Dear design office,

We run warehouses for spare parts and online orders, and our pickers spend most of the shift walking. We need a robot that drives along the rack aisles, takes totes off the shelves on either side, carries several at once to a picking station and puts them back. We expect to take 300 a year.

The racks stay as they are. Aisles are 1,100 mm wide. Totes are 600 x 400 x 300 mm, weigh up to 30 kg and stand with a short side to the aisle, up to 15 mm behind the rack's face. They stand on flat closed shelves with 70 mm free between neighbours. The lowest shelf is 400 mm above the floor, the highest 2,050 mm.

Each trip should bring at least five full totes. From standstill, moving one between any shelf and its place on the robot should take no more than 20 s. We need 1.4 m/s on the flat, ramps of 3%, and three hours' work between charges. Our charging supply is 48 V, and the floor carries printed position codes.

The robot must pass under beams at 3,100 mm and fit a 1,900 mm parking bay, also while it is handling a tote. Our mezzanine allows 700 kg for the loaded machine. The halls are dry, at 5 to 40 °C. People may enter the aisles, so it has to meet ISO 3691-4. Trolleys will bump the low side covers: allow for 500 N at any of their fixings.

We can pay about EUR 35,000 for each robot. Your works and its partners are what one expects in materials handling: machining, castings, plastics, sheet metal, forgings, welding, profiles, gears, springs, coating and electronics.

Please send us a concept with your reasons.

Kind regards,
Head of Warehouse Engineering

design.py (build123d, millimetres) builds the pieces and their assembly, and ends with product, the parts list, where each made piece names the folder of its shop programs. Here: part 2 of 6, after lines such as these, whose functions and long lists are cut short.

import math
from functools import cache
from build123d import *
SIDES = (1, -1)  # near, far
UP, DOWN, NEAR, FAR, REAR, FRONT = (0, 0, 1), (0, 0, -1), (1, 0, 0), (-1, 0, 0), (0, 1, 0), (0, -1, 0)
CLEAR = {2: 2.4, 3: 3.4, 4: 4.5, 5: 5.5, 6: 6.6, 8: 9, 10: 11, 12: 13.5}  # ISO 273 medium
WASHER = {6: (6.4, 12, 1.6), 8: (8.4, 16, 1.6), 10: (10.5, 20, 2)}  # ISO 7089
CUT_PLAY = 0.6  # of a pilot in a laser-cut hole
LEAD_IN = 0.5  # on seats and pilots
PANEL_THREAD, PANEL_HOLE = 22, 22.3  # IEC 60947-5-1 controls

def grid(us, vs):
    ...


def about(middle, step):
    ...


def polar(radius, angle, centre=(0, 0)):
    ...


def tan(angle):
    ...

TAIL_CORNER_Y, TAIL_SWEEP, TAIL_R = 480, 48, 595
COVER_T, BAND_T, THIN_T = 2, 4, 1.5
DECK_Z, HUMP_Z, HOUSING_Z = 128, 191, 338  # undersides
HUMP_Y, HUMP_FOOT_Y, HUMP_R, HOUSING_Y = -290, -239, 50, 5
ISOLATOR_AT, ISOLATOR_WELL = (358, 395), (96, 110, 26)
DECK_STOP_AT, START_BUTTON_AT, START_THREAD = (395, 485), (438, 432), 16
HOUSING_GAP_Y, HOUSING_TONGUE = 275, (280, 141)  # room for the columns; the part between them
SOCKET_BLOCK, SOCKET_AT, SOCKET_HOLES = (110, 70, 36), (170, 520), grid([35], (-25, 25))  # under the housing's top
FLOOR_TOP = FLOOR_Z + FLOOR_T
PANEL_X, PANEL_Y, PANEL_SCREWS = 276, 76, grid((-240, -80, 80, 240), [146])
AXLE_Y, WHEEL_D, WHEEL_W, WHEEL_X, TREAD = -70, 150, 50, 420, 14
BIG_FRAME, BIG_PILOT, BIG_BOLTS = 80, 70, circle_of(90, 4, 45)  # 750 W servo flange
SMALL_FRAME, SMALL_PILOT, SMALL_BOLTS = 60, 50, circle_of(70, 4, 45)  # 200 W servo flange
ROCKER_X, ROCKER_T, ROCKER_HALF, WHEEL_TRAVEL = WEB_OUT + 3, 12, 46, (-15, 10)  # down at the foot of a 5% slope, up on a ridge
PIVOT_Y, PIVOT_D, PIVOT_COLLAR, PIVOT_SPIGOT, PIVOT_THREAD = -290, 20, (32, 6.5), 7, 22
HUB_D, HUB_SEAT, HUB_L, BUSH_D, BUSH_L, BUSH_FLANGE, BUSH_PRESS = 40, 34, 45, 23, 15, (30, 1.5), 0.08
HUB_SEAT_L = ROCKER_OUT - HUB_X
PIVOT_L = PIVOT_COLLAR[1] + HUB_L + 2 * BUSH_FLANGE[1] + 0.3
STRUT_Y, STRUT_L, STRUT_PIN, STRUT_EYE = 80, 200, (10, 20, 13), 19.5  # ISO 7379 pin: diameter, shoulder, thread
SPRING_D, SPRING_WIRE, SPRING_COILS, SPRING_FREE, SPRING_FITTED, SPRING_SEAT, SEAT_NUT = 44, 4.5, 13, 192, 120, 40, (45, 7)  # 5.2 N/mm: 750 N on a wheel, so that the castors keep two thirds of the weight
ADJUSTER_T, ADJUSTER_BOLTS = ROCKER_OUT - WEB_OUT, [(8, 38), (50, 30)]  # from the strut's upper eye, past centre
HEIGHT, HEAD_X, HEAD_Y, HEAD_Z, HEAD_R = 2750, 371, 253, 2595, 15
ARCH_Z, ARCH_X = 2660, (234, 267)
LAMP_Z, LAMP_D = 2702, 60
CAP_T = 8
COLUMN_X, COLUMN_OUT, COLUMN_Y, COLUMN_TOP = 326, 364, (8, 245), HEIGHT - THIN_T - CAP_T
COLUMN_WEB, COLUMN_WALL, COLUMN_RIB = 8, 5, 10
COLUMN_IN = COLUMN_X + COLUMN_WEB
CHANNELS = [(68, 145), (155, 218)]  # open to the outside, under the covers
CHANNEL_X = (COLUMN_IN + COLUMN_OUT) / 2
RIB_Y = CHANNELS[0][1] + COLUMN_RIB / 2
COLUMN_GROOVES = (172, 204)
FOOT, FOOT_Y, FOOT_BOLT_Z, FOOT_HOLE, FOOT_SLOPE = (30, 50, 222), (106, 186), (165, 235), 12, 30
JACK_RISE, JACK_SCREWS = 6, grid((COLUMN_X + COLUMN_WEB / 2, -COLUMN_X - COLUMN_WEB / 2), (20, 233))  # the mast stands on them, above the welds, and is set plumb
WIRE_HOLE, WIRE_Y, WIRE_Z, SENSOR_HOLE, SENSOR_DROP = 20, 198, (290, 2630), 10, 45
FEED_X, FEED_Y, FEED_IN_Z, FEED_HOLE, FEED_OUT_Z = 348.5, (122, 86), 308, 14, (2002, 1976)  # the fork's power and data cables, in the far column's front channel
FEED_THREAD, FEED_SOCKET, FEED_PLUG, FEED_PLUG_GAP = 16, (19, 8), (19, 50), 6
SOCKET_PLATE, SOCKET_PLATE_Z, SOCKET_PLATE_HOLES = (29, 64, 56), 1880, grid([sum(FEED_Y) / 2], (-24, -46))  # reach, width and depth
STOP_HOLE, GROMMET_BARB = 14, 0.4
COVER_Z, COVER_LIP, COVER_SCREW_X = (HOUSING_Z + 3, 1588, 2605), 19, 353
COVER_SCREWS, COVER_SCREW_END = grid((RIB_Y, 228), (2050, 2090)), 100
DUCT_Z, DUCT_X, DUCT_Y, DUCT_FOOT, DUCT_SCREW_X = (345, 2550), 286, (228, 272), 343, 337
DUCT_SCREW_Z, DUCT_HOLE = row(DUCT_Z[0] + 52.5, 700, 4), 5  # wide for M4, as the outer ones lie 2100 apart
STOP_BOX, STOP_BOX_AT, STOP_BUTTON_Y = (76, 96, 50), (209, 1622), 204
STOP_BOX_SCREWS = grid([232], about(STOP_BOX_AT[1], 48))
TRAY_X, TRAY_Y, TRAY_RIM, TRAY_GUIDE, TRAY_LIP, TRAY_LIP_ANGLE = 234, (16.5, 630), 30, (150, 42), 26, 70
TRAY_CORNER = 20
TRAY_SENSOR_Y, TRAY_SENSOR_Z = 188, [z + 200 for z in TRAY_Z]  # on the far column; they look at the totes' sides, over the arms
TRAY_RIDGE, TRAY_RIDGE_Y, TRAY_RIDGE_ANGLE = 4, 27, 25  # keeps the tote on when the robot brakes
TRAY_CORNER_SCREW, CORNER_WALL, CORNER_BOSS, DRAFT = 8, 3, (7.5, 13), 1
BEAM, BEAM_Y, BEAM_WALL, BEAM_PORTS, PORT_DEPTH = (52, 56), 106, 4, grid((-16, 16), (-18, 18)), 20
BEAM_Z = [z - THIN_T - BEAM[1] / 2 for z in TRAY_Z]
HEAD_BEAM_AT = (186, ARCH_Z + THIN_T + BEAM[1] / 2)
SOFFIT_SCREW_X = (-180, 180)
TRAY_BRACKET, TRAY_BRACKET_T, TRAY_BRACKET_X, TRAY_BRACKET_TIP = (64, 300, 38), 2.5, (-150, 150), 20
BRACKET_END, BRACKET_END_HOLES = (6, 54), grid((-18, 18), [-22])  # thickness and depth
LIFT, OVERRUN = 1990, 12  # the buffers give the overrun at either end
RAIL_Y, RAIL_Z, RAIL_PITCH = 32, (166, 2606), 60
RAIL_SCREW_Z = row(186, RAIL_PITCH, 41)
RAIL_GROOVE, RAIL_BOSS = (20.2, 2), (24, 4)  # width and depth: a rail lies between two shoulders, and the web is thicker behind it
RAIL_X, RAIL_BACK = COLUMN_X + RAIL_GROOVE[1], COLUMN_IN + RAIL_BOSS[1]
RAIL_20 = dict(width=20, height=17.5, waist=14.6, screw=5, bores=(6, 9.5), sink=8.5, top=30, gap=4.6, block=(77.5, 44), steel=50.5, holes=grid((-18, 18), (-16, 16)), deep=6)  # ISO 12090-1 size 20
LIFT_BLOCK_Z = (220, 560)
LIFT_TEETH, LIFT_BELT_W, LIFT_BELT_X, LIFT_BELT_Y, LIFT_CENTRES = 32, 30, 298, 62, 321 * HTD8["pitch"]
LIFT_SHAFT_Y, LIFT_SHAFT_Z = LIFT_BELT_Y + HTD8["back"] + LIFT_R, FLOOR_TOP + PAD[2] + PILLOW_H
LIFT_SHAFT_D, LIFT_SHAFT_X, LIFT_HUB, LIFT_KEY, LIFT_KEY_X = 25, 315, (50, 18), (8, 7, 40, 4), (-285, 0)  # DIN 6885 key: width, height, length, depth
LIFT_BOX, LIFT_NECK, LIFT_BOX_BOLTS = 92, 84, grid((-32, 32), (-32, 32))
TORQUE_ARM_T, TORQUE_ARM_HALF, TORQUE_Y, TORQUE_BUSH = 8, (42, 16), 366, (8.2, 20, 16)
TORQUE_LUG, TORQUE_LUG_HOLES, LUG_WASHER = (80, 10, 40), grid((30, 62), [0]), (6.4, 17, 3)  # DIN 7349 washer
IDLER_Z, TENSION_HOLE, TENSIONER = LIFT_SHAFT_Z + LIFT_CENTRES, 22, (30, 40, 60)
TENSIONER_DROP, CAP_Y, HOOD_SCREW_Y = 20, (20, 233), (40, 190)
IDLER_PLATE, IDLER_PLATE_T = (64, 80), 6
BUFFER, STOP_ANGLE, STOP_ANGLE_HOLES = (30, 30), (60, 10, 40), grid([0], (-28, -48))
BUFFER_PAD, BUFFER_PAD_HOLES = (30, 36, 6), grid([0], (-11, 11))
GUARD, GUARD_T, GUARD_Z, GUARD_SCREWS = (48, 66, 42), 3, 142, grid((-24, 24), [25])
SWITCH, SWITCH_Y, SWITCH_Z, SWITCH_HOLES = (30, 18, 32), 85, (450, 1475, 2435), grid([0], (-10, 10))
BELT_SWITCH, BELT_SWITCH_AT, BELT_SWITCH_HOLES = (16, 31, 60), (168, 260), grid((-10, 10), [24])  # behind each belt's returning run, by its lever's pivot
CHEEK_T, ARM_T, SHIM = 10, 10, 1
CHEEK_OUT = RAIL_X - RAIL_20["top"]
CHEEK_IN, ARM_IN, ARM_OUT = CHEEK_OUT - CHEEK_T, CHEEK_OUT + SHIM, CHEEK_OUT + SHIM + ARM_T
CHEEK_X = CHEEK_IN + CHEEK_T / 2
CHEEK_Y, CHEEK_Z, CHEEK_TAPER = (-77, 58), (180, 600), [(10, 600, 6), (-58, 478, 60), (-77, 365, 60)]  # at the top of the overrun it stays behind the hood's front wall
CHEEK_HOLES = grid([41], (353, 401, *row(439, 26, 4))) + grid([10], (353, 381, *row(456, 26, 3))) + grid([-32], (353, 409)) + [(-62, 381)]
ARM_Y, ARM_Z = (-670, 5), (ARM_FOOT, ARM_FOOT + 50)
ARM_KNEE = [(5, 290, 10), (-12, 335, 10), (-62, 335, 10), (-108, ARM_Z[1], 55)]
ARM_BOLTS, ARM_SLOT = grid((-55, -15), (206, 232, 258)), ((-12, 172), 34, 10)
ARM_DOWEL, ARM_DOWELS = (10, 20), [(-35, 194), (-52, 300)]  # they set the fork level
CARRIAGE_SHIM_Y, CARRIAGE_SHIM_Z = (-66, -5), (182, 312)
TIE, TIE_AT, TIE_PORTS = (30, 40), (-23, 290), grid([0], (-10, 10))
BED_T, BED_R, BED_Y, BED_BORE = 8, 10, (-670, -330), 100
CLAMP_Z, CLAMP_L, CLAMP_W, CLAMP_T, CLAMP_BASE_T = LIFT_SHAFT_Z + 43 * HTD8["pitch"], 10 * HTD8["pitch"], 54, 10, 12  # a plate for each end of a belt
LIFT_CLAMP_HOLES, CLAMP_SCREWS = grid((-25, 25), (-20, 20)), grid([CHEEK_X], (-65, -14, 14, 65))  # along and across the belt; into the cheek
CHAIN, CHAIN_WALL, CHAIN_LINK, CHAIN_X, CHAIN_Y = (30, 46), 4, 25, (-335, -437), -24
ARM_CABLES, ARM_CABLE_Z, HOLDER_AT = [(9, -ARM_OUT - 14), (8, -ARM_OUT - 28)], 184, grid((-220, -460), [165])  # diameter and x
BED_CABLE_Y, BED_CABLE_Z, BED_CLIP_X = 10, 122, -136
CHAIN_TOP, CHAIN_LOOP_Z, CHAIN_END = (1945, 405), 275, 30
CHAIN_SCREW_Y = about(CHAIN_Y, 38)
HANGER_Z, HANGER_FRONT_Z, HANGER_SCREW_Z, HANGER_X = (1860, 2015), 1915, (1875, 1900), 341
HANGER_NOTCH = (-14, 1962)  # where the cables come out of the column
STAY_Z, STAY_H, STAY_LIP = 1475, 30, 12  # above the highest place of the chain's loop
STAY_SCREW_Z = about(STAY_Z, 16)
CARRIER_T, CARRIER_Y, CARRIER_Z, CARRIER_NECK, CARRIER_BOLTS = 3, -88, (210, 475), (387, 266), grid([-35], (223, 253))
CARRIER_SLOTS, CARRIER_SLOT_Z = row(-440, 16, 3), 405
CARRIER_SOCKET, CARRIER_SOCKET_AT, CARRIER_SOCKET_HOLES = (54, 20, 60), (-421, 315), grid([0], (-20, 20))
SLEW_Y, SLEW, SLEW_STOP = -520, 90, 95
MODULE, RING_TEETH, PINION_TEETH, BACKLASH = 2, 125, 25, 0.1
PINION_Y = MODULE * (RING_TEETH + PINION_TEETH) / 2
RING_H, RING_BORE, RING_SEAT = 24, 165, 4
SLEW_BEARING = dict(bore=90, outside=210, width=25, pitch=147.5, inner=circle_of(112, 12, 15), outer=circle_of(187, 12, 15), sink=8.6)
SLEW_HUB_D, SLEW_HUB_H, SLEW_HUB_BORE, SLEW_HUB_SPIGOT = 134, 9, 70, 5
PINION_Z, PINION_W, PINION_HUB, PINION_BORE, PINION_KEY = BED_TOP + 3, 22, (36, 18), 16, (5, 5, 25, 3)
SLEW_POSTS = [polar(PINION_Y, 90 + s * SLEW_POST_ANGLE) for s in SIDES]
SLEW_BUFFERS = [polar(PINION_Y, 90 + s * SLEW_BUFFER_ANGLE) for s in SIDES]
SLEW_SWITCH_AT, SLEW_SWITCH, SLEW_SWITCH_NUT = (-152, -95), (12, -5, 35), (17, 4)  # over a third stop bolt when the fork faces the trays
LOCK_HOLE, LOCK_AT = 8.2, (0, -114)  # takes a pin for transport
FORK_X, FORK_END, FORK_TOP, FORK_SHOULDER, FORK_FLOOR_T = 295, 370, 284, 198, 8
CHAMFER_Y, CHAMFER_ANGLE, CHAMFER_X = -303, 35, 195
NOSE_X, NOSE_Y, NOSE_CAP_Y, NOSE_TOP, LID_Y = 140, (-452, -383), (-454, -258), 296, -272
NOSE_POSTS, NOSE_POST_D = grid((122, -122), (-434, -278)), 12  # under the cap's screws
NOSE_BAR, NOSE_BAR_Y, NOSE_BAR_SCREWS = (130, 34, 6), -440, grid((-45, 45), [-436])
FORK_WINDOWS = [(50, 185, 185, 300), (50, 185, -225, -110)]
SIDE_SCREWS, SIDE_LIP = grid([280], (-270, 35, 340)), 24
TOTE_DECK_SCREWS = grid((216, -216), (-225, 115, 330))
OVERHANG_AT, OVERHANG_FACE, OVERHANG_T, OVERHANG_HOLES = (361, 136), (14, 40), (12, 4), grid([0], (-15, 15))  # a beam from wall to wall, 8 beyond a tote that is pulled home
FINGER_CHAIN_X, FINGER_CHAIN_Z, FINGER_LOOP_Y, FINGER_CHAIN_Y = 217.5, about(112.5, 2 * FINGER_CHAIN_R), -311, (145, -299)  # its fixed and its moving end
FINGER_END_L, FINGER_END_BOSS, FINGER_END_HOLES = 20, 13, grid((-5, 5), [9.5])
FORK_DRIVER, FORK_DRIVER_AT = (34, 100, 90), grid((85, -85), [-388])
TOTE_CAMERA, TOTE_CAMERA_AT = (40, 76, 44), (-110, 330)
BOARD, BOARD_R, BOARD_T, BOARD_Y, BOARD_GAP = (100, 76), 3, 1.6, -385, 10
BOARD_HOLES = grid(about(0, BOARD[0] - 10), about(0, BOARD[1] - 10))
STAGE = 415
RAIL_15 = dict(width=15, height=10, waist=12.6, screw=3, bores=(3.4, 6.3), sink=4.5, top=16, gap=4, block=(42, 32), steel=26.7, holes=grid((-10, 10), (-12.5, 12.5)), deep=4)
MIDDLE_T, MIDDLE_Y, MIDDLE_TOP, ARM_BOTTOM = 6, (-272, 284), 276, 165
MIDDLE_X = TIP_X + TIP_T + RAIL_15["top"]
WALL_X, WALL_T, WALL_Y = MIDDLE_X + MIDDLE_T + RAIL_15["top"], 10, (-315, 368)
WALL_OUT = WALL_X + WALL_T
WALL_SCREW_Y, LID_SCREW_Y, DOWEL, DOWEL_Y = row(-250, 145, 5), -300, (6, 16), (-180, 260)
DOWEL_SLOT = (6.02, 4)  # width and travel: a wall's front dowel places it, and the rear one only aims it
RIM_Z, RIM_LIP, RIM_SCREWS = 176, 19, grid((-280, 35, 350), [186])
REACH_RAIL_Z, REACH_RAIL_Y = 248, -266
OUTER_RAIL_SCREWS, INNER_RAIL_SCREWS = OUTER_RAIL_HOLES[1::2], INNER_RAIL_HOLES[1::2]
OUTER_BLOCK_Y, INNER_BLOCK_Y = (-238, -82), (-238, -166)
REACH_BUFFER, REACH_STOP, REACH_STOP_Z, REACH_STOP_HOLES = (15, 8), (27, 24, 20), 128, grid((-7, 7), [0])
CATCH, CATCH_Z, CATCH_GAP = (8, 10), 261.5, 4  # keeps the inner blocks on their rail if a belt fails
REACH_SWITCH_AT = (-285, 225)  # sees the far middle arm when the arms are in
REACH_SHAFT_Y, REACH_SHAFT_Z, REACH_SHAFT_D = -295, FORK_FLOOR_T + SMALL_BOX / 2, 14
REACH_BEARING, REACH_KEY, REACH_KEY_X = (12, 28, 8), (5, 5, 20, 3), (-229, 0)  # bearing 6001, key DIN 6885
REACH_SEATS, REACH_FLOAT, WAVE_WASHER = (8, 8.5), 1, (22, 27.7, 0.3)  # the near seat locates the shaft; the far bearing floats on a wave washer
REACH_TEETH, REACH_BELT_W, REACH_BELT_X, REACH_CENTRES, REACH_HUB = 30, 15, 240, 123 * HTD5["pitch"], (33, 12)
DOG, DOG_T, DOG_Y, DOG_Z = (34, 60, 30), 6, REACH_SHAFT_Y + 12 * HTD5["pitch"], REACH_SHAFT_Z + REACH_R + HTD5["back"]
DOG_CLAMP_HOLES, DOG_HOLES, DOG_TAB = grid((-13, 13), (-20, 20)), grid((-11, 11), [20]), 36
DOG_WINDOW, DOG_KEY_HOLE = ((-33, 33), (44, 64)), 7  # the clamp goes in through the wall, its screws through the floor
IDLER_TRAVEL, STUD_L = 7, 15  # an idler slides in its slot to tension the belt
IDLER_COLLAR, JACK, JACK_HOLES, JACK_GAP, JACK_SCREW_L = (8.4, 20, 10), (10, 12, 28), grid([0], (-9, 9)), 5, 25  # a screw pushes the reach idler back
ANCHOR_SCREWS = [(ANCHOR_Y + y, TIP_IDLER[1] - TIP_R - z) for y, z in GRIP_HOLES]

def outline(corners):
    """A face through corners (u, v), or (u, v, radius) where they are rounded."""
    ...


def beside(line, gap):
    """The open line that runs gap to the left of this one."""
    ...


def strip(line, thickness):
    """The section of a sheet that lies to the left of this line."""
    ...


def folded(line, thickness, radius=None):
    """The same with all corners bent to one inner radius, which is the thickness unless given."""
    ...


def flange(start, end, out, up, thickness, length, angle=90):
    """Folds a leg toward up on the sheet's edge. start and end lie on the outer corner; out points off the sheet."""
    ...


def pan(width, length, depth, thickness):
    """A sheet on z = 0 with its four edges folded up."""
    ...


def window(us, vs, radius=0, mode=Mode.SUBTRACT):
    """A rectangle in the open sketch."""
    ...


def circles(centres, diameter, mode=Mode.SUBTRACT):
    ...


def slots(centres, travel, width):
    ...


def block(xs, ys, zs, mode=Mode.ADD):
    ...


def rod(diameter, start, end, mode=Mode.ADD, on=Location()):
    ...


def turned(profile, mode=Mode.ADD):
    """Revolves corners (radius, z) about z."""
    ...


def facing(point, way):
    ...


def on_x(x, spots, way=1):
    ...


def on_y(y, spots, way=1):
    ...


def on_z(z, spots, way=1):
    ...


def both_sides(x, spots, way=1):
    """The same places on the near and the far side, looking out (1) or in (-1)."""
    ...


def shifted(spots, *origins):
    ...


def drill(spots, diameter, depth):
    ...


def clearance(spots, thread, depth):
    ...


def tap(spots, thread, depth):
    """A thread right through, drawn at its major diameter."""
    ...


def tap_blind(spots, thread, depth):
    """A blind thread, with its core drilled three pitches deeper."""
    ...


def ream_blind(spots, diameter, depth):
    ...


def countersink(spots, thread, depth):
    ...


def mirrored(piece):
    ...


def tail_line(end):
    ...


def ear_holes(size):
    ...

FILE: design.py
@cache
def make_housing_top():
    beside_column = COLUMN_OUT + 3
    with BuildPart() as top:
        with BuildSketch():
            add(outline(tail_line(HOUSING_Y)))
            window((-beside_column, beside_column), (-HOUSING_GAP_Y, HOUSING_GAP_Y), 3)
            window((-HOUSING_TONGUE[0], HOUSING_TONGUE[0]), (HOUSING_TONGUE[1], TAIL_CORNER_Y), 5, Mode.ADD)
            window(about(ISOLATOR_AT[0], ISOLATOR_WELL[0] - 2 * COVER_T), about(ISOLATOR_AT[1], ISOLATOR_WELL[1] - 2 * COVER_T), 2)
            circles([DECK_STOP_AT], PANEL_HOLE)
            circles([START_BUTTON_AT], START_THREAD + 0.3)
            circles(shifted(SOCKET_HOLES, SOCKET_AT), CLEAR[4])
        extrude(amount=COVER_T)
    return top.part


@cache
def make_isolator_well():
    with BuildPart() as well:
        pan(*ISOLATOR_WELL, COVER_T)
        drill([Pos(0, 0, COVER_T)], PANEL_HOLE, COVER_T)
    return well.part


@cache
def make_front_panel():
    """Closes the lift drive's bay under the first tray."""
    top = BEAM_Z[0] - BEAM[1] / 2 - 2
    with BuildPart() as panel:
        extrude(Plane.YZ * folded([(PANEL_Y, top), (-COVER_T, top), (-COVER_T, DECK_Z + 3)], COVER_T), amount=PANEL_X, both=True)
        clearance(on_y(0, PANEL_SCREWS), 5, COVER_T)
    return panel.part


# ================================================================ wheel suspension
@cache
def make_rocker():
    """Origin on the wheel's axis."""
    pivot, strut = PIVOT_Y - AXLE_Y, STRUT_Y - AXLE_Y
    with BuildPart() as rocker:
        with BuildSketch(Plane.YZ):
            upper = [(strut + 18, 15, 13), (strut - 20, 15, 20), (ROCKER_HALF, ROCKER_HALF, 20), (-ROCKER_HALF, ROCKER_HALF, 20), (pivot - 28, 27, 20)]
            add(outline(upper + [(y, -z, r) for y, z, r in upper[::-1]]))
            circles([(0, 0)], BIG_PILOT + CUT_PLAY)
            circles([(pivot, 0)], HUB_SEAT + CUT_PLAY)
        extrude(amount=ROCKER_T / 2, both=True)
        clearance(on_x(ROCKER_T / 2, BIG_BOLTS), 6, ROCKER_T)
        tap(on_x(ROCKER_T / 2, [(strut, 0)]), 8, ROCKER_T)
    return rocker.part


@cache
def make_rocker_hub():
    bore, seat, hub = BUSH_D / 2, HUB_SEAT / 2, HUB_D / 2
    with BuildPart() as part:
        turned([(bore + 0.5, 0), (seat - 0.5, 0), (seat, 0.5), (seat, HUB_SEAT_L), (hub, HUB_SEAT_L), (hub, HUB_L - 1), (hub - 1, HUB_L), (bore + 0.5, HUB_L), (bore, HUB_L - 0.5), (bore, 0.5)])
    return part.part


@cache
def make_pivot_pin():
    """z = 0 lies on the web's outer face."""
    pin, collar = PIVOT_D / 2 - 0.03, PIVOT_COLLAR[0] / 2
    with BuildPart() as part:
        turned([(0, -PIVOT_SPIGOT), (pin - 0.5, -PIVOT_SPIGOT), (pin, 0.5 - PIVOT_SPIGOT), (pin, 0), (collar, 0), (collar, PIVOT_COLLAR[1]),
                (pin, PIVOT_COLLAR[1]), (pin, PIVOT_L - 1), (pin - 1, PIVOT_L), (0, PIVOT_L)])
        tap_blind([Pos(0, 0, PIVOT_L), facing((0, 0, -PIVOT_SPIGOT), DOWN)], 10, PIVOT_THREAD)
    return part.part


@cache
def make_adjusting_arm():
    """Swings the strut's upper eye past centre to preload it, and is then screwed fast."""
    (pivot_y, pivot_z), (lock_y, lock_z) = ADJUSTER_BOLTS
    with BuildPart() as arm:
        with BuildSketch(Plane.YZ):
            add(outline([(-17, -15, 12), (18, -15, 12), (lock_y + 16, lock_z - 10, 12), (lock_y + 16, pivot_z + 15, 12), (pivot_y - 22, pivot_z + 15, 12)]))
        extrude(amount=ADJUSTER_T / 2, both=True)
        tap(on_x(ADJUSTER_T / 2, [(0, 0)]), 8, ADJUSTER_T)
        clearance(on_x(ADJUSTER_T / 2, ADJUSTER_BOLTS), 8, ADJUSTER_T)
    return arm.part


@cache
def make_strut_spring():
    with BuildPart() as spring:
        rod(SPRING_D, 0, SPRING_FITTED)
        rod(SPRING_D - 2 * SPRING_WIRE, 0, SPRING_FITTED, Mode.SUBTRACT)
    return spring.part


# ================================================================ mast
BEAM_SCREWS = shifted(BEAM_PORTS, *grid([BEAM_Y], BEAM_Z[1:]), HEAD_BEAM_AT)
LOW_BEAM_SCREWS = shifted(BEAM_PORTS, (BEAM_Y, BEAM_Z[0]))  # sunk, for the shims to pass
STOP_Z = (CHEEK_Z[0] - BUFFER_PAD[2] - BUFFER[1], CHEEK_Z[1] + LIFT + BUFFER_PAD[2] + BUFFER[1])
STOP_SCREWS = [(RAIL_Y + y, z + way * dz) for z, way in zip(STOP_Z, SIDES) for y, dz in STOP_ANGLE_HOLES]
COVER_LIP_Z = [[low + COVER_SCREW_END, (low + high) / 2, high - COVER_SCREW_END] for low, high in zip(COVER_Z, COVER_Z[1:])]
FAR_WIRE_HOLES, FEED_IN = [(BEAM_Y, WIRE_Z[0])], grid(FEED_Y, [FEED_IN_Z])
SOCKET_PLATE_SCREWS = shifted(SOCKET_PLATE_HOLES, (0, SOCKET_PLATE_Z))
SWITCH_SCREWS = shifted(SWITCH_HOLES, *grid([SWITCH_Y], SWITCH_Z))
SWITCH_WIRE_HOLES = [(SWITCH_Y, z - SENSOR_DROP) for z in SWITCH_Z]
TRAY_SENSOR_SCREWS = shifted(OVERHANG_HOLES, *grid([TRAY_SENSOR_Y], TRAY_SENSOR_Z))
GUARD_THREADS = shifted(GUARD_SCREWS, (LIFT_SHAFT_Y, GUARD_Z))
BELT_SWITCH_SCREWS = shifted(BELT_SWITCH_HOLES, BELT_SWITCH_AT)


@cache
def make_column(far=False):
    """An extrusion with a closed box at each edge, two open channels and a groove for the rail; drawn for the near side."""
    front, back = COLUMN_Y
    with BuildPart() as column:
        with BuildSketch(Plane.XY.offset(FLOOR_TOP + JACK_RISE)):
            window((COLUMN_X, COLUMN_OUT), COLUMN_Y, 2, Mode.ADD)
            for ys in CHANNELS:
                window((COLUMN_IN, COLUMN_OUT + 10), ys, 1)
            for ys in ((front + COLUMN_WALL, CHANNELS[0][0] - COLUMN_WALL), (CHANNELS[1][1] + COLUMN_WALL, back - COLUMN_WALL)):
                window((COLUMN_IN, COLUMN_OUT - COLUMN_WALL), ys, 1)
            for y in COLUMN_GROOVES:
                window(about(COLUMN_X, 3), about(y, 4))
            window((COLUMN_X, RAIL_BACK), about(RAIL_Y, RAIL_BOSS[0]), 1, Mode.ADD)
            window((0, RAIL_X), about(RAIL_Y, RAIL_GROOVE[0]))
        extrude(amount=COLUMN_TOP - FLOOR_TOP - JACK_RISE)
        tap(on_x(RAIL_BACK, grid([RAIL_Y], RAIL_SCREW_Z)), 5, RAIL_BACK - RAIL_X)
        tap(on_x(RAIL_BACK, STOP_SCREWS), 8, RAIL_BACK - RAIL_X)
        tap(on_x(COLUMN_IN, GUARD_THREADS + BELT_SWITCH_SCREWS), 4, COLUMN_WEB)
        clearance(on_x(COLUMN_IN, BEAM_SCREWS), 6, COLUMN_WEB)
        countersink(on_x(COLUMN_IN, LOW_BEAM_SCREWS), 6, COLUMN_WEB)
        drill(on_x(COLUMN_IN, grid(FOOT_Y, FOOT_BOLT_Z)), FOOT_HOLE, COLUMN_WEB)
        drill(on_x(COLUMN_IN, grid([WIRE_Y], WIRE_Z)), WIRE_HOLE, COLUMN_WEB)
        drill(on_x(COLUMN_IN, [(LIFT_SHAFT_Y, IDLER_Z)]), TENSION_HOLE, COLUMN_WEB)
        tap_blind(on_x(COLUMN_OUT, COVER_SCREWS[:2]), 4, 9)
        tap(on_x(COLUMN_OUT, COVER_SCREWS[2:] + STOP_BOX_SCREWS), 4, COLUMN_WALL)
        tap(on_y(back, grid([COVER_SCREW_X], sum(COVER_LIP_Z, [])) + grid([DUCT_SCREW_X], DUCT_SCREW_Z)), 4, COLUMN_WALL)
        tap_blind(on_z(COLUMN_TOP, [(CHANNEL_X, RIB_Y)]), 5, 14)
        if far:  # lift switches, and the cable chain's feed
            tap(on_x(COLUMN_IN, SWITCH_SCREWS + TRAY_SENSOR_SCREWS), 3, COLUMN_WEB)
            tap(on_x(COLUMN_IN, SOCKET_PLATE_SCREWS), 4, COLUMN_WEB)
            tap(on_y(front, grid([HANGER_X], HANGER_SCREW_Z + STAY_SCREW_Z), -1), 4, COLUMN_WALL)
            drill(on_x(COLUMN_IN, SWITCH_WIRE_HOLES), SENSOR_HOLE, COLUMN_WEB)
            drill(on_x(COLUMN_IN, FAR_WIRE_HOLES), WIRE_HOLE, COLUMN_WEB)
            drill(on_x(COLUMN_IN, FEED_IN), FEED_HOLE, COLUMN_WEB)
            drill(on_y(front, grid([FEED_X], FEED_OUT_Z), -1), WIRE_HOLE, CHANNELS[0][0] - front)
    return column.part


def make_near_column():
    return make_column()


@cache
def make_far_column():
    return mirrored(make_column(far=True))


@cache
def make_column_cover(upper=False):
    """Closes the column's channels; z = 0 at its middle."""
    low, high = COVER_Z[upper:upper + 2]
    middle, face, back = (low + high) / 2, COLUMN_OUT + THIN_T, COLUMN_Y[1] + THIN_T
    with BuildPart() as cover:
        extrude(folded([(face, COLUMN_Y[0]), (face, back), (face - COVER_LIP, back)], THIN_T), amount=(high - low) / 2, both=True)
        clearance(on_y(back, [(COVER_SCREW_X, z - middle) for z in COVER_LIP_Z[upper]]), 4, THIN_T)
        if upper:
            clearance(on_x(face, shifted(COVER_SCREWS + STOP_BOX_SCREWS, (0, -middle))), 4, THIN_T)
            drill(on_x(face, [(STOP_BUTTON_Y, STOP_BOX_AT[1] - middle)]), STOP_HOLE, THIN_T)
    return cover.part


def make_lower_column_cover():
    return make_column_cover()


def make_near_column_cover():
    return make_column_cover(upper=True)


@cache
def make_far_column_cover():
    return mirrored(make_near_column_cover())


@cache
def make_cable_duct():
    """An extruded hook behind each column; z = 0 at its middle."""
    back, middle, root = COLUMN_Y[1], sum(DUCT_Z) / 2, COLUMN_X + 2
    with BuildPart() as duct:
        hook = [(DUCT_FOOT, back + COVER_T), (root, back + COVER_T), (root, DUCT_Y[1]), (DUCT_X, DUCT_Y[1]), (DUCT_X, DUCT_Y[0])]
        extrude(folded(hook, COVER_T, 1), amount=(DUCT_Z[1] - DUCT_Z[0]) / 2, both=True)
        drill(on_y(back + COVER_T, [(DUCT_SCREW_X, z - middle) for z in DUCT_SCREW_Z]), DUCT_HOLE, COVER_T)
    return duct.part


@cache
def make_column_cap():
    with BuildPart() as cap:
        with BuildSketch():
            window(about(0, COLUMN_OUT - COLUMN_IN), CAP_Y, 4, Mode.ADD)
        extrude(amount=CAP_T)
        countersink(on_z(CAP_T, [(0, LIFT_SHAFT_Y)]), 8, CAP_T)
        countersink(on_z(CAP_T, [(0, RIB_Y)]), 5, CAP_T)
        tap(on_z(CAP_T, grid([0], HOOD_SCREW_Y)), 5, CAP_T)
    return cap.part


@cache
def make_tensioner():
    """Slides in the column's channel with the idler's bolt; a screw from the cap draws it up."""
    with BuildPart() as part:
        block(about(0, TENSIONER[0]), about(0, TENSIONER[1]), (-TENSIONER_DROP, TENSIONER[2] - TENSIONER_DROP))
        tap(on_x(TENSIONER[0] / 2, [(0, 0)]), 12, TENSIONER[0])
        tap_blind([Pos(0, 0, TENSIONER[2] - TENSIONER_DROP)], 8, 24)
    return part.part


@cache
def make_stop_angle():
    """Origin in its corner, on the column's face."""
    leg, wall, width = STOP_ANGLE
    with BuildPart() as angle:
        with BuildSketch(Plane.XZ):
            add(outline([(0, 0), (-leg, 0), (-leg, -wall), (-wall, -wall), (-wall, -leg), (0, -leg)]))
        extrude(amount=width / 2, both=True)
        clearance(on_x(0, STOP_ANGLE_HOLES), 8, wall)
        tap(on_z(0, [(CHEEK_X - COLUMN_X, 0)]), 8, wall)
    return angle.part


@cache
def make_idler_plate():
    """Slides with the idler's bolt, and spreads the sleeve's load over the web round the tensioning hole."""
    with BuildPart() as plate:
        with BuildSketch(Plane.YZ):
            RectangleRounded(*IDLER_PLATE, 6)
            circles([(0, 0)], CLEAR[12])
        extrude(amount=IDLER_PLATE_T / 2, both=True)
    return plate.part


@cache
def make_socket_plate():
    """Stands in the far column's channel, behind the cover, and comes out with both sockets; origin in its corner, on the web."""
    reach, width, depth = SOCKET_PLATE
    middle = sum(FEED_Y) / 2
    with BuildPart() as plate:
        extrude(Plane.XZ.offset(-middle) * folded([(0, -depth), (0, 0), (-reach, 0)], COVER_T), amount=width / 2, both=True)
        drill(on_z(0, grid([COLUMN_IN - FEED_X], FEED_Y)), FEED_THREAD + 0.5, COVER_T)
        clearance(on_x(0, SOCKET_PLATE_HOLES), 4, COVER_T)
    return plate.part


@cache
def make_nip_guard():
    """Roofs the lift pulley between the belt's two runs; origin in its corner, on the column's face."""
    reach, width, height = GUARD
    with BuildPart() as guard:
        extrude(Plane.XZ * folded([(-reach, 0), (0, 0), (0, height)], GUARD_T), amount=width / 2, both=True)
        clearance(on_x(0, GUARD_SCREWS), 4, GUARD_T)
        with BuildSketch(Plane.YZ):  # room for the mast's foot screw
            with Locations((0, FOOT_BOLT_Z[0] - GUARD_Z + height / 2)):
                SlotCenterToCenter(height, WASHER[10][1] + 6, rotation=90)
        extrude(amount=-GUARD_T, mode=Mode.SUBTRACT)
    return guard.part


def ported_ends(ports, half):
    tap(both_sides(half, ports), 6, PORT_DEPTH)


@cache
def make_beam(head=False):
    """A hollow extrusion with four screw ports; its thicker rear wall takes the trays' screws."""
    y, z = BEAM[0] / 2, BEAM[1] / 2
    port_y, port_z = BEAM_PORTS[-1]
    with BuildPart() as beam:
        with BuildSketch(Plane.YZ):
            RectangleRounded(*BEAM, 2)
            window((BEAM_WALL - y, y - 2 * BEAM_WALL), about(0, 2 * port_z - 13), 2)
            window(about(0, 2 * port_y - 13), about(0, 2 * (z - BEAM_WALL)), 2)
            window(about(-y, 2), about(0, 10))
            circles(BEAM_PORTS, 5)
        extrude(amount=COLUMN_X, both=True)
        ported_ends(BEAM_PORTS, COLUMN_X)
        if head:
            tap(on_z(-z, grid(SOFFIT_SCREW_X, [0]), -1), 4, BEAM_WALL)
        else:
            tap(on_y(y, shifted(BRACKET_END_HOLES, *grid(TRAY_BRACKET_X, [z]))), 6, 2 * BEAM_WALL)
    return beam.part


def make_tray_beam():
    return make_beam()


def make_head_beam():
    return make_beam(head=True)


ARCH = [(ARCH_X[1], HEAD_Z), (ARCH_X[0], ARCH_Z), (-ARCH_X[0], ARCH_Z), (-ARCH_X[1], HEAD_Z)]


@cache
def make_head_hood():
    with BuildPart() as hood:
        extrude(Plane.YZ * folded([(HEAD_Y, HEAD_Z), (HEAD_Y, HEIGHT), (0, HEIGHT), (0, HEAD_Z)], THIN_T, HEAD_R - THIN_T), amount=HEAD_X, both=True)
        with BuildSketch(Plane.XZ):
            add(outline([ARCH[0], *[(x, z, 4) for x, z in ARCH[1:3]], ARCH[3]]))
        extrude(amount=-HEAD_Y, mode=Mode.SUBTRACT)
        drill(on_y(0, [(0, LAMP_Z)], -1), PANEL_HOLE, THIN_T)
        clearance(on_z(HEIGHT, grid((CHANNEL_X, -CHANNEL_X), HOOD_SCREW_Y)), 5, THIN_T)
    return hood.part


@cache
def make_head_end():
    top, radius = HEIGHT - THIN_T, HEAD_R - THIN_T
    with BuildPart() as end:
        with BuildSketch(Plane.YZ):
            add(outline([(THIN_T, HEAD_Z), (HEAD_Y - THIN_T, HEAD_Z), (HEAD_Y - THIN_T, top, radius), (THIN_T, top, radius)]))
        extrude(amount=THIN_T / 2, both=True)
    return end.part


@cache
def make_head_soffit():
    with BuildPart() as soffit:
        extrude(Plane.XZ * folded(ARCH[::-1], THIN_T), amount=HEAD_Y / 2 - THIN_T - 0.5, both=True)
        clearance(on_z(ARCH_Z, grid(SOFFIT_SCREW_X, [HEAD_BEAM_AT[0] - HEAD_Y / 2]), -1), 4, THIN_T)
    return soffit.part


@cache
def make_stop_box():
    """z = 0 is its face; x lies along the robot."""
    with BuildPart() as box:
        pan(*STOP_BOX, THIN_T)
        drill(on_z(THIN_T, [(STOP_BUTTON_Y - STOP_BOX_AT[0], 0)]), PANEL_HOLE, THIN_T)
        clearance(on_z(THIN_T, shifted(STOP_BOX_SCREWS, (-STOP_BOX_AT[0], -STOP_BOX_AT[1]))), 4, THIN_T)
    return box.part


# ================================================================ trays
TRAY_CORNER_SCREWS = grid((TRAY_X - TRAY_CORNER_SCREW, TRAY_CORNER_SCREW - TRAY_X), [TRAY_Y[1] - TRAY_CORNER_SCREW])


@cache
def make_tray():
    """z = 0 is the face that the tote stands on. The side rims are higher at the mouth, where they guide it."""
    (front, back), t = TRAY_Y, THIN_T
    flat, mouth = TRAY_X - 2 * t, TRAY_RIDGE_Y + 1
    crest = (front, (TRAY_RIDGE_Y - front) * tan(TRAY_RIDGE_ANGLE))
    guide_y, guide_z = TRAY_GUIDE
    with BuildPart() as tray:
        block((-flat, flat), (mouth, back - 2 * t), (-t, 0))
        for s in SIDES:
            flange((s * TRAY_X, mouth + 2, -t), (s * TRAY_X, back - TRAY_CORNER, -t), (s, 0, 0), UP, t, guide_z)
        with BuildSketch(Plane.YZ):
            window((0, back), (2 * t, guide_z + 5), mode=Mode.ADD)
            add(outline([(mouth + 2, 0), (back, 0), (back, TRAY_RIM - t), (guide_y + 20, TRAY_RIM - t, 10), (guide_y, guide_z - t, 10), (mouth + 2, guide_z - t, 14)]), mode=Mode.SUBTRACT)
        extrude(amount=TRAY_X, both=True, mode=Mode.SUBTRACT)
        flange((TRAY_CORNER - TRAY_X, back, -t), (TRAY_X - TRAY_CORNER, back, -t), REAR, UP, t, TRAY_RIM)
        extrude(Plane.YZ * folded([(mouth + 1, 0), (TRAY_RIDGE_Y, 0), crest, polar(TRAY_LIP, 180 + TRAY_LIP_ANGLE, crest)], t), amount=flat - 2, both=True)
        drill(on_z(0, TRAY_CORNER_SCREWS), 3.9, t)
    return tray.part


@cache
def make_tray_bracket():
    """A channel, spot-welded under the tray; origin on the beam's upper rear edge."""
    (width, length, depth), t = TRAY_BRACKET, TRAY_BRACKET_T
    with BuildPart() as bracket:
        extrude(Plane.XZ * folded([(width / 2, -depth), (width / 2, 0), (-width / 2, 0), (-width / 2, -depth)], t), amount=-length)
        with BuildSketch(Plane.YZ):
            add(outline([(length / 4, -depth), (length, -depth), (length, -TRAY_BRACKET_TIP)]))
        extrude(amount=width, both=True, mode=Mode.SUBTRACT)
    return bracket.part


@cache
def make_bracket_end():
    """Welded into the bracket along its top and both sides; its lower edge bears on the beam."""
    (thickness, depth), t = BRACKET_END, TRAY_BRACKET_T
    half = TRAY_BRACKET[0] / 2 - t
    with BuildPart() as end:
        with BuildSketch(Plane.XZ):
            add(outline(symmetric([(half, -depth, t), (half, -t, t)])))
        extrude(amount=-thickness)
        clearance(on_y(thickness, BRACKET_END_HOLES), 6, thickness)
    return end.part


@cache
def make_tray_corner():
    """Moulded; its wings cover the ends of the rims. Origin at the tray's outer corner."""
    wing, inner, edge = -TRAY_CORNER - 12, 0.3, 1 - TRAY_CORNER
    screw = (-TRAY_CORNER_SCREW, -TRAY_CORNER_SCREW)
    with BuildPart() as corner:
        extrude(strip([(wing, inner), (inner, inner, 2), (inner, wing)], CORNER_WALL), amount=TRAY_RIM + 1, taper=DRAFT)
        extrude(outline([(1, 1, 2), (edge, 1), (edge, edge / 2, 2), (edge / 2, edge, 2), (1, edge)]), amount=CORNER_WALL - 0.5, taper=DRAFT)
        with BuildSketch():  # boss
            circles([screw], CORNER_BOSS[0], Mode.ADD)
        extrude(amount=CORNER_BOSS[1], taper=DRAFT)
        floor = corner.faces().filter_by(Plane.XY).sort_by(Axis.Z)[1]
        fillet(floor.inner_wires().edges() + [e for e in floor.outer_wire().edges() if max((e @ 0.5).X, (e @ 0.5).Y) > -1], 0.8)
        with BuildSketch(Plane.XY.offset(CORNER_BOSS[1])):  # for a tapping screw 3.5
            circles([screw], 2.9, Mode.ADD)
        extrude(amount=-CORNER_BOSS[1], taper=0.6 * DRAFT, mode=Mode.SUBTRACT)
    return corner.part


# ================================================================ lift drive and carriage
def keyways(places, diameter, key):
    """Closed keyways on the +y side of a shaft that lies along z."""
    width, _, length, depth = key
    for z in places:
        plane = Plane((0, diameter / 2 - depth, z), x_dir=UP, z_dir=REAR)
        extrude(plane * outline([(u * length / 2, v * width / 2, width / 2) for u, v in ((1, 1), (-1, 1), (-1, -1), (1, -1))]), amount=depth, mode=Mode.SUBTRACT)


@cache
def make_lift_shaft():
    with BuildPart() as shaft:
        rod(LIFT_SHAFT_D, -LIFT_SHAFT_X, LIFT_SHAFT_X)
        chamfer(shaft.edges().filter_by(GeomType.CIRCLE), 1)
        keyways(LIFT_KEY_X, LIFT_SHAFT_D, LIFT_KEY)
    return shaft.part

@cache
def make_torque_arm():
    """The gearbox hangs on the lift shaft, and only this arm keeps it from turning; origin on the shaft's axis."""
    (root, tip), pin = TORQUE_ARM_HALF, TORQUE_Y - LIFT_SHAFT_Y
    with BuildPart() as arm:
        with BuildSketch(Plane.YZ):
            upper = [(pin + tip, tip, 14), (root, root, 10), (-root, root, 10)]
            add(outline(upper + [(y, -z, r) for y, z, r in upper[::-1]]))
            circles([(0, 0)], LIFT_OUTPUT_D + 5)
        extrude(amount=TORQUE_ARM_T / 2, both=True)
        clearance(on_x(TORQUE_ARM_T / 2, LIFT_BOX_BOLTS), 6, TORQUE_ARM_T)
        tap(on_x(TORQUE_ARM_T / 2, [(pin, 0)]), 8, TORQUE_ARM_T)
    return arm.part


@cache
def make_torque_lug():
    """An angle that holds the torque arm's rubber bush; its wide holes let it stand where the arm ends."""
    leg, wall, width = TORQUE_LUG
    with BuildPart() as lug:
        with BuildSketch(Plane.XZ):
            add(outline([(0, 0), (leg, 0), (leg, wall), (wall, wall), (wall, leg), (0, leg)]))
        extrude(amount=width / 2, both=True)
        drill(on_z(wall, TORQUE_LUG_HOLES), CLEAR[8], wall)
        drill(on_x(wall, [(0, LIFT_SHAFT_Z - FLOOR_TOP)]), TORQUE_BUSH[1], wall)
    return lug.part


LIFT_BLOCK_SCREWS = [(RAIL_Y + across, z + along) for z in LIFT_BLOCK_Z for along, across in RAIL_20["holes"]]
TIE_SCREWS = shifted(TIE_PORTS, TIE_AT)


@cache
def make_cheek():
    with BuildPart() as cheek:
        with BuildSketch(Plane.YZ):
            add(outline([(CHEEK_Y[0], CHEEK_Z[0], 6), (CHEEK_Y[1], CHEEK_Z[0], 3), (CHEEK_Y[1], CHEEK_Z[1], 3), *CHEEK_TAPER]))
            window((LIFT_BELT_Y - CLAMP_BASE_T, LIFT_BELT_Y + 20), about(CLAMP_Z, 2 * CLAMP_L + 10), 4)
        extrude(amount=CHEEK_T / 2, both=True)
        clearance(on_x(CHEEK_T / 2, LIFT_BLOCK_SCREWS + CHEEK_HOLES), 5, CHEEK_T)
        clearance(on_x(CHEEK_T / 2, ARM_BOLTS), 8, CHEEK_T)
        clearance(on_x(CHEEK_T / 2, TIE_SCREWS), 6, CHEEK_T)
        drill(on_x(CHEEK_T / 2, ARM_DOWELS), ARM_DOWEL[0], CHEEK_T)
        tap_blind(on_y(LIFT_BELT_Y - CLAMP_BASE_T, [(0, CLAMP_Z + z) for _, z in CLAMP_SCREWS]), 5, 15)
        for z, way in zip(CHEEK_Z, (-1, 1)):
            tap_blind(on_z(z, shifted(BUFFER_PAD_HOLES, (0, RAIL_Y)), way), 4, 12)
    return cheek.part


@cache
def make_buffer_pad():
    """On a cheek's edge, where it meets the whole face of a buffer."""
    with BuildPart() as pad:
        Box(*BUFFER_PAD, align=(Align.CENTER, Align.CENTER, Align.MIN))
        countersink(on_z(BUFFER_PAD[2], BUFFER_PAD_HOLES), 4, BUFFER_PAD[2])
    return pad.part


@cache
def make_clamp_base():
    """Backs both ends of the lift belt at the carriage."""
    bolts = [(LIFT_BELT_X + across, middle + along) for middle in about(0, CLAMP_L) for along, across in LIFT_CLAMP_HOLES]
    with BuildPart() as base:
        block(about(LIFT_BELT_X, CLAMP_W), (-CLAMP_BASE_T, 0), about(0, 2 * CLAMP_L))
        countersink(on_y(0, CLAMP_SCREWS), 5, CLAMP_BASE_T)
        tap(on_y(0, bolts), 5, CLAMP_BASE_T)
    return base.part


@cache
def make_carriage_arm():
    with BuildPart() as arm:
        with BuildSketch(Plane.YZ):
            add(outline([(ARM_Y[0], ARM_Z[1], 2), (ARM_Y[0], ARM_Z[0], 2), (ARM_Y[1], ARM_Z[0], 6), *ARM_KNEE]))
            with Locations(ARM_SLOT[0]):
                SlotOverall(*ARM_SLOT[1:], rotation=90, mode=Mode.SUBTRACT)
        extrude(amount=ARM_T / 2, both=True)
        tap(on_x(ARM_T / 2, ARM_BOLTS), 8, ARM_T)
        tap(on_x(ARM_T / 2, CARRIER_BOLTS), 6, ARM_T)
        tap(on_x(ARM_T / 2, HOLDER_AT), 4, ARM_T)
        clearance(on_x(ARM_T / 2, TIE_SCREWS), 6, ARM_T)
        drill(on_x(ARM_T / 2, ARM_DOWELS), ARM_DOWEL[0], ARM_T)
    return arm.part


@cache
def make_carriage_bed():
    """A channel welded between the arms; origin under the slew axis."""
    front, back = (y - SLEW_Y for y in BED_Y)
    depth = ARM_Z[1] - ARM_Z[0]
    with BuildPart() as bed:
        extrude(Plane.YZ * folded([(front, depth), (front, 0), (back, 0), (back, depth)], BED_T, BED_R), amount=ARM_IN, both=True)
        drill([Pos(0, 0, BED_T)], BED_BORE, BED_T)
        with BuildSketch():
            for s in SIDES:
                window((s * 160, s * (CHEEK_OUT - 35)), (front + 70, back - 70), 20, Mode.ADD)
        extrude(amount=BED_T, mode=Mode.SUBTRACT)
        tap(on_z(BED_T, SLEW_BEARING["outer"] + SLEW_BUFFERS + [SLEW_SWITCH_AT]), 8, BED_T)
        tap(on_z(BED_T, [(BED_CLIP_X, 0)]), 4, BED_T)
    return bed.part


@cache
def make_carriage_tie():
    with BuildPart() as tie:
        with BuildSketch(Plane.YZ):
            RectangleRounded(*TIE, 2)
            for s in SIDES:
                window(about(0, 8), about(s * TIE[1] / 2, 6))
                window(about(s * TIE[0] / 2, 16), about(0, 8))
            circles(TIE_PORTS, 5)
        extrude(amount=CHEEK_IN - SHIM, both=True)
        ported_ends(TIE_PORTS, CHEEK_IN - SHIM)
    return tie.part


@cache
def make_carriage_shim():
    """Cut from 0.3 to 2 thick, as is the tie's; with the cheeks on their rails, those that fill the gaps are taken, so the blocks bear no strain."""
    with BuildPart() as shim:
        with BuildSketch(Plane.YZ):
            window(CARRIAGE_SHIM_Y, CARRIAGE_SHIM_Z, 3, Mode.ADD)
            circles(ARM_BOLTS, CLEAR[8])
            circles(TIE_SCREWS, CLEAR[6])
            circles(ARM_DOWELS, ARM_DOWEL[0] + CUT_PLAY)
        extrude(amount=SHIM / 2, both=True)
    return shim.part


@cache
def make_tie_shim():
    with BuildPart() as shim:
        with BuildSketch(Plane.YZ):
            RectangleRounded(*TIE, 2)
            circles(TIE_PORTS, CLEAR[6])
        extrude(amount=SHIM / 2, both=True)
    return shim.part


HANGER_SIDE, HANGER_FRONT = CHAIN_X[0] - CHAIN[0] / 2 - COVER_T, CHAIN_Y - CHAIN[1] / 2 - 2 * COVER_T


def round_the_chain(side, lip):
    """The section of a bracket that reaches from the far column's front round the chain's fixed leg."""
    return folded([(-COLUMN_X, COLUMN_Y[0]), (side, COLUMN_Y[0]), (side, HANGER_FRONT), (side + lip, HANGER_FRONT)], COVER_T)


@cache
def make_chain_hanger():
    """Holds the cable chain's fixed end on the far column."""
    side, front, t = HANGER_SIDE, HANGER_FRONT, COVER_T
    with BuildPart() as hanger:
        extrude(Pos(0, 0, HANGER_Z[0]) * round_the_chain(side, CHAIN[0] + t), amount=HANGER_Z[1] - HANGER_Z[0])
        block((side, 0), (front, front + 2 * t), (HANGER_Z[0], HANGER_FRONT_Z), Mode.SUBTRACT)
        block((side, 0), (HANGER_NOTCH[0], COLUMN_Y[0]), (HANGER_NOTCH[1], HANGER_Z[1]), Mode.SUBTRACT)
        clearance(on_y(COLUMN_Y[0], grid([-HANGER_X], HANGER_SCREW_Z)), 4, t)
        clearance(on_x(side, grid(CHAIN_SCREW_Y, [CHAIN_TOP[0] - CHAIN_END / 2]), -1), 4, t)
    return hanger.part


@cache
def make_chain_stay():
    """Keeps the chain's fixed leg from swinging."""
    with BuildPart() as stay:
        extrude(Pos(0, 0, STAY_Z) * round_the_chain(HANGER_SIDE - COVER_T, STAY_LIP), amount=STAY_H / 2, both=True)
        clearance(on_y(COLUMN_Y[0], grid([-HANGER_X], STAY_SCREW_Z)), 4, COVER_T)
    return stay.part


@cache
def make_chain_carrier():
    """Reaches out from the far arm to the chain's moving end; cable ties go through its slots."""
    t, (neck_x, neck_z) = CARRIER_T, CARRIER_NECK
    side, low, high = CHAIN_X[1] - CHAIN[0] / 2 - t, *CARRIER_Z
    with BuildPart() as carrier:
        extrude(Pos(0, 0, low) * folded([(side, CHAIN_Y + CHAIN[1] / 2 + 3), (side, CARRIER_Y), (-ARM_OUT, CARRIER_Y), (-ARM_OUT, TIE_AT[0])], t), amount=high - low)
        block((-neck_x - 2 * t, 0), (CARRIER_Y, COLUMN_Y[0]), (neck_z, high), Mode.SUBTRACT)
        flange((-neck_x, CARRIER_Y, high - 120), (-neck_x, CARRIER_Y, high - 15), NEAR, REAR, t, 45)
        with BuildSketch(Plane.XZ.offset(-CARRIER_Y)):
            with Locations(*grid(CARRIER_SLOTS, [CARRIER_SLOT_Z])):
                SlotOverall(50, 5, rotation=90)
        extrude(amount=-t, mode=Mode.SUBTRACT)
        clearance(on_x(-ARM_OUT, CARRIER_BOLTS), 6, t)
        clearance(on_y(CARRIER_Y, shifted(CARRIER_SOCKET_HOLES, CARRIER_SOCKET_AT), -1), 4, t)
        clearance(on_x(side, grid(CHAIN_SCREW_Y, [CHAIN_TOP[1] - CHAIN_END / 2]), -1), 4, t)
    return carrier.part


# ================================================================ slew
def gear(teeth):
    """Involute teeth at 20 degrees; one points along x."""
    pitch = MODULE * teeth / 2
    base, root, tip = pitch * math.cos(math.radians(20)), pitch - 1.25 * MODULE, pitch + MODULE
    involute = lambda r: math.tan(a := math.acos(min(base / r, 1))) - a
    half = lambda r: math.degrees((math.pi * MODULE / 2 - BACKLASH) / (2 * pitch) + involute(pitch) - involute(r))
    start = max(base, root)
    flank = (start, (start + tip) / 2, tip)
    edges = []
    for k in range(teeth):
        at = 360 * k / teeth
        rising, falling = ([polar(r, at + s * half(r)) for r in flank] for s in (-1, 1))
        foot, next_foot = polar(root, at + half(root)), polar(root, at + 360 / teeth - half(root))
        edges += [Edge.make_three_point_arc(*rising), Edge.make_line(rising[2], falling[2]), Edge.make_three_point_arc(*falling), Edge.make_line(foot, next_foot)]
        if start > root:
            edges += [Edge.make_line(falling[0], foot), Edge.make_line(polar(root, at - half(root)), rising[0])]
    return Face(Wire(edges))


@cache
def make_ring_gear():
    """Fixed to the carriage; its recess centres the slewing bearing."""
    seat, floor = SLEW_BEARING["outside"] / 2 + 0.02, RING_H - RING_SEAT
    with BuildPart() as ring:
        extrude(gear(RING_TEETH), amount=RING_H, dir=UP)
        turned([(0, 0), (RING_BORE / 2, 0), (RING_BORE / 2, floor), (seat, floor), (seat, RING_H - 0.5), (seat + 0.5, RING_H), (0, RING_H)], Mode.SUBTRACT)
        clearance(on_z(floor, [(y, -x) for x, y in SLEW_BEARING["outer"]]), 8, floor)
        drill(on_z(RING_H, [(LOCK_AT[1], 0)]), LOCK_HOLE, RING_H)
    return ring.part


@cache
def make_slew_pinion():
    width, height, _, depth = PINION_KEY
    top, bore, hub = PINION_W + PINION_HUB[1], PINION_BORE / 2, PINION_HUB[0] / 2
    with BuildPart() as pinion:
        extrude(gear(PINION_TEETH), amount=PINION_W, dir=UP)
        turned([(0, PINION_W), (hub, PINION_W), (hub, top - 0.5), (hub - 0.5, top), (0, top)])
        turned([(0, 0), (bore, 0), (bore, top - 0.5), (bore + 0.5, top), (0, top)], Mode.SUBTRACT)
        block((0, bore + height - depth + 0.3), about(0, width), (0, top), Mode.SUBTRACT)
        tap(on_x(hub, [(0, top - PINION_HUB[1] / 2)]), 4, hub - bore)
    return pinion.part


@cache
def make_slew_hub():
    """Between the bearing's inner ring and the fork; a spigot each way. The cables pass through it."""
    spigot, bore, rim = SLEW_BEARING["bore"] / 2 - 0.02, SLEW_HUB_BORE / 2, SLEW_HUB_D / 2
    low, high = -SLEW_HUB_SPIGOT, SLEW_HUB_H + SLEW_HUB_SPIGOT
    with BuildPart() as hub:
        turned([(bore + 1, low), (spigot - 1, low), (spigot, low + 1), (spigot, 0), (rim, 0), (rim, SLEW_HUB_H), (spigot, SLEW_HUB_H),
                (spigot, high - 1), (spigot - 1, high), (bore + 1, high), (bore, high - 1), (bore, low + 1)])
        clearance(on_z(SLEW_HUB_H, SLEW_BEARING["inner"]), 8, SLEW_HUB_H)
    return hub.part


# ================================================================ fork
def chamfer_y(x):
    return CHAMFER_Y - (FORK_X - x) * tan(CHAMFER_ANGLE)


def symmetric(corners):
    return corners + [(-x, *rest) for x, *rest in corners[::-1]]


FORK_CORNER = [(NOSE_X, NOSE_Y[0] + THIN_T + 0.5), (NOSE_X, NOSE_Y[1]), (CHAMFER_X, chamfer_y(CHAMFER_X)), (WALL_OUT + THIN_T, chamfer_y(WALL_OUT + THIN_T))]
LID_Z = FORK_TOP - COVER_T
WALL_SCREWS = grid((WALL_X + WALL_T / 2, -WALL_X - WALL_T / 2), WALL_SCREW_Y)
LID_SCREWS = grid((WALL_X + WALL_T / 2, -WALL_X - WALL_T / 2), [LID_SCREW_Y])
DOWELS = grid((WALL_X + WALL_T / 2, -WALL_X - WALL_T / 2), DOWEL_Y)
FRONT_DOWELS, REAR_DOWELS = DOWELS[::2], DOWELS[1::2]
REACH_STOP_Y = [DOG_Y + travel + s * (DOG_TAB / 2 + REACH_BUFFER[1] + REACH_STOP[1] / 2) for s, travel in ((-1, 0), (1, STAGE))]
REACH_STOP_SCREWS = shifted(REACH_STOP_HOLES, *grid(REACH_STOP_Y, [REACH_STOP_Z]))
JACK_AT = (REACH_SHAFT_Y + REACH_CENTRES - IDLER_COLLAR[1] / 2 - JACK_GAP - JACK[1] / 2, REACH_SHAFT_Z)
OVERHANG_SCREWS = shifted(OVERHANG_HOLES, OVERHANG_AT)
FIXED_END_SCREWS = shifted(FINGER_END_HOLES, (FINGER_CHAIN_Y[0], FINGER_CHAIN_Z[0]))
MOVING_END_SCREWS = [(FINGER_CHAIN_Y[1] + y, FINGER_CHAIN_Z[1] - z) for y, z in FINGER_END_HOLES]
FORK_UNIT_SCREWS = shifted(ear_holes(FORK_DRIVER), *FORK_DRIVER_AT) + shifted([(y, x) for x, y in ear_holes(TOTE_CAMERA)], TOTE_CAMERA_AT)
FLOOR_SEATS = [(0, SLEW_BEARING["bore"]), (PINION_Y, SMALL_PILOT + 0.03)]  # bored in one set-up: they give the gears their centres
GEARBOX_SCREWS = shifted(SMALL_BOLTS, (0, PINION_Y), (0, REACH_SHAFT_Y))


def block_screws(places):
    return [(y + along, REACH_RAIL_Z + across) for y in places for along, across in RAIL_15["holes"]]


def catch_spots():
    reach = (RAIL_15["block"][0] + CATCH[0]) / 2 + CATCH_GAP
    return grid((INNER_BLOCK_Y[0] - reach, INNER_BLOCK_Y[1] + STAGE + reach), [CATCH_Z])


@cache
def make_fork_floor():
    t = FORK_FLOOR_T
    edge = beside([*FORK_CORNER[:3], (FORK_X, CHAMFER_Y), (FORK_X, WALL_Y[1])], 4)
    with BuildPart() as floor:
        with BuildSketch():
            add(outline(symmetric([(edge[0][0], NOSE_Y[0] + 4), *edge[1:]])))
            for x0, x1, y0, y1 in FORK_WINDOWS:
                for s in SIDES:
                    window((s * x0, s * x1), (y0, y1), 15)
            for y, seat in FLOOR_SEATS:
                circles([(0, y)], seat)
            with Locations(*REAR_DOWELS):
                SlotCenterToCenter(DOWEL_SLOT[1], DOWEL_SLOT[0], rotation=90, mode=Mode.SUBTRACT)
        extrude(amount=t)
        chamfer([e for e in floor.edges().filter_by(GeomType.CIRCLE).group_by(Axis.Z)[-1] if e.is_closed], LEAD_IN)
        clearance(on_z(t, SLEW_BEARING["inner"]), 8, t)
        clearance(on_z(t, WALL_SCREWS + GEARBOX_SCREWS), 5, t)
        clearance(on_z(t, NOSE_POSTS), 4, t)
        drill(on_z(t, [LOCK_AT]), LOCK_HOLE, t)
        drill(on_z(t, FRONT_DOWELS), DOWEL[0], t)
        drill(on_z(t, shifted(DOG_CLAMP_HOLES, *grid((REACH_BELT_X, -REACH_BELT_X), [DOG_Y]))), DOG_KEY_HOLE, t)
        drill(on_z(t, [SLEW_SWITCH_AT]), SLEW_SWITCH[0] + 0.3, t)
        tap(on_z(t, SLEW_POSTS), 8, t)
        tap(on_z(t, symmetric(SIDE_SCREWS) + TOTE_DECK_SCREWS + FORK_UNIT_SCREWS + NOSE_BAR_SCREWS), 4, t)
        tap(on_z(t, shifted(BOARD_HOLES, (0, BOARD_Y))), 3, t)
    return floor.part


@cache
def make_wall(far=False):
    """The arms' fixed section, drawn for the near side; x = 0 is its inner face. Its foot is milled square to that face, and dowelled."""
    (front, back), seat, deep = WALL_Y, REACH_BEARING[1], REACH_SEATS[far]
    with BuildPart() as wall:
        with BuildSketch(Plane.YZ):
            add(outline([(front, FORK_FLOOR_T), (back, FORK_FLOOR_T), (back, LID_Z - 2), (LID_Y - 2, LID_Z - 2), (LID_Y - 4, LID_Z), (front, LID_Z)]))
            circles([(REACH_SHAFT_Y, REACH_SHAFT_Z)], seat - 6)
            slots([(REACH_SHAFT_Y + REACH_CENTRES, REACH_SHAFT_Z)], IDLER_TRAVEL, CLEAR[8])
            window([DOG_Y + y for y in DOG_WINDOW[0]], DOG_WINDOW[1], 3)
        extrude(amount=WALL_T)
        drill(on_x(0, [(REACH_SHAFT_Y, REACH_SHAFT_Z)], -1), seat, deep)
        chamfer([e for e in wall.edges(Select.LAST).filter_by(GeomType.CIRCLE) if abs(e.arc_center.X) < LEAD_IN], LEAD_IN)
        tap(on_x(WALL_T, grid(OUTER_RAIL_SCREWS, [REACH_RAIL_Z]) + OVERHANG_SCREWS), 3, WALL_T)
        tap(on_x(WALL_T, RIM_SCREWS + shifted(JACK_HOLES, JACK_AT)), 4, WALL_T)
        clearance(on_x(WALL_T, ANCHOR_SCREWS + REACH_STOP_SCREWS), 4, WALL_T)
        tap_blind(on_z(FORK_FLOOR_T, grid([WALL_T / 2], WALL_SCREW_Y), -1), 5, 14)
        ream_blind(on_z(FORK_FLOOR_T, grid([WALL_T / 2], DOWEL_Y), -1), DOWEL[0], DOWEL[1] - FORK_FLOOR_T + 2)
        tap_blind(on_z(LID_Z, [(WALL_T / 2, LID_SCREW_Y)]), 4, 10)
        if far:
            tap(on_x(WALL_T, shifted(SWITCH_HOLES, REACH_SWITCH_AT)), 3, WALL_T)
    return wall.part


def make_near_wall():
    return make_wall()


@cache
def make_far_wall():
    return mirrored(make_wall(far=True))


@cache
def make_reach_stop():
    """Stands out from the wall, with its buffer in the way of the middle arm's tab; origin on the wall."""
    reach, length, height = REACH_STOP
    with BuildPart() as stop:
        block((-reach, 0), about(0, length), about(0, height))
        tap_blind(on_x(0, REACH_STOP_HOLES), 4, 12)
        tap_blind(on_y(length / 2, [(MIDDLE_X + MIDDLE_T / 2 - WALL_X, 0)]), 4, 8)
    return stop.part
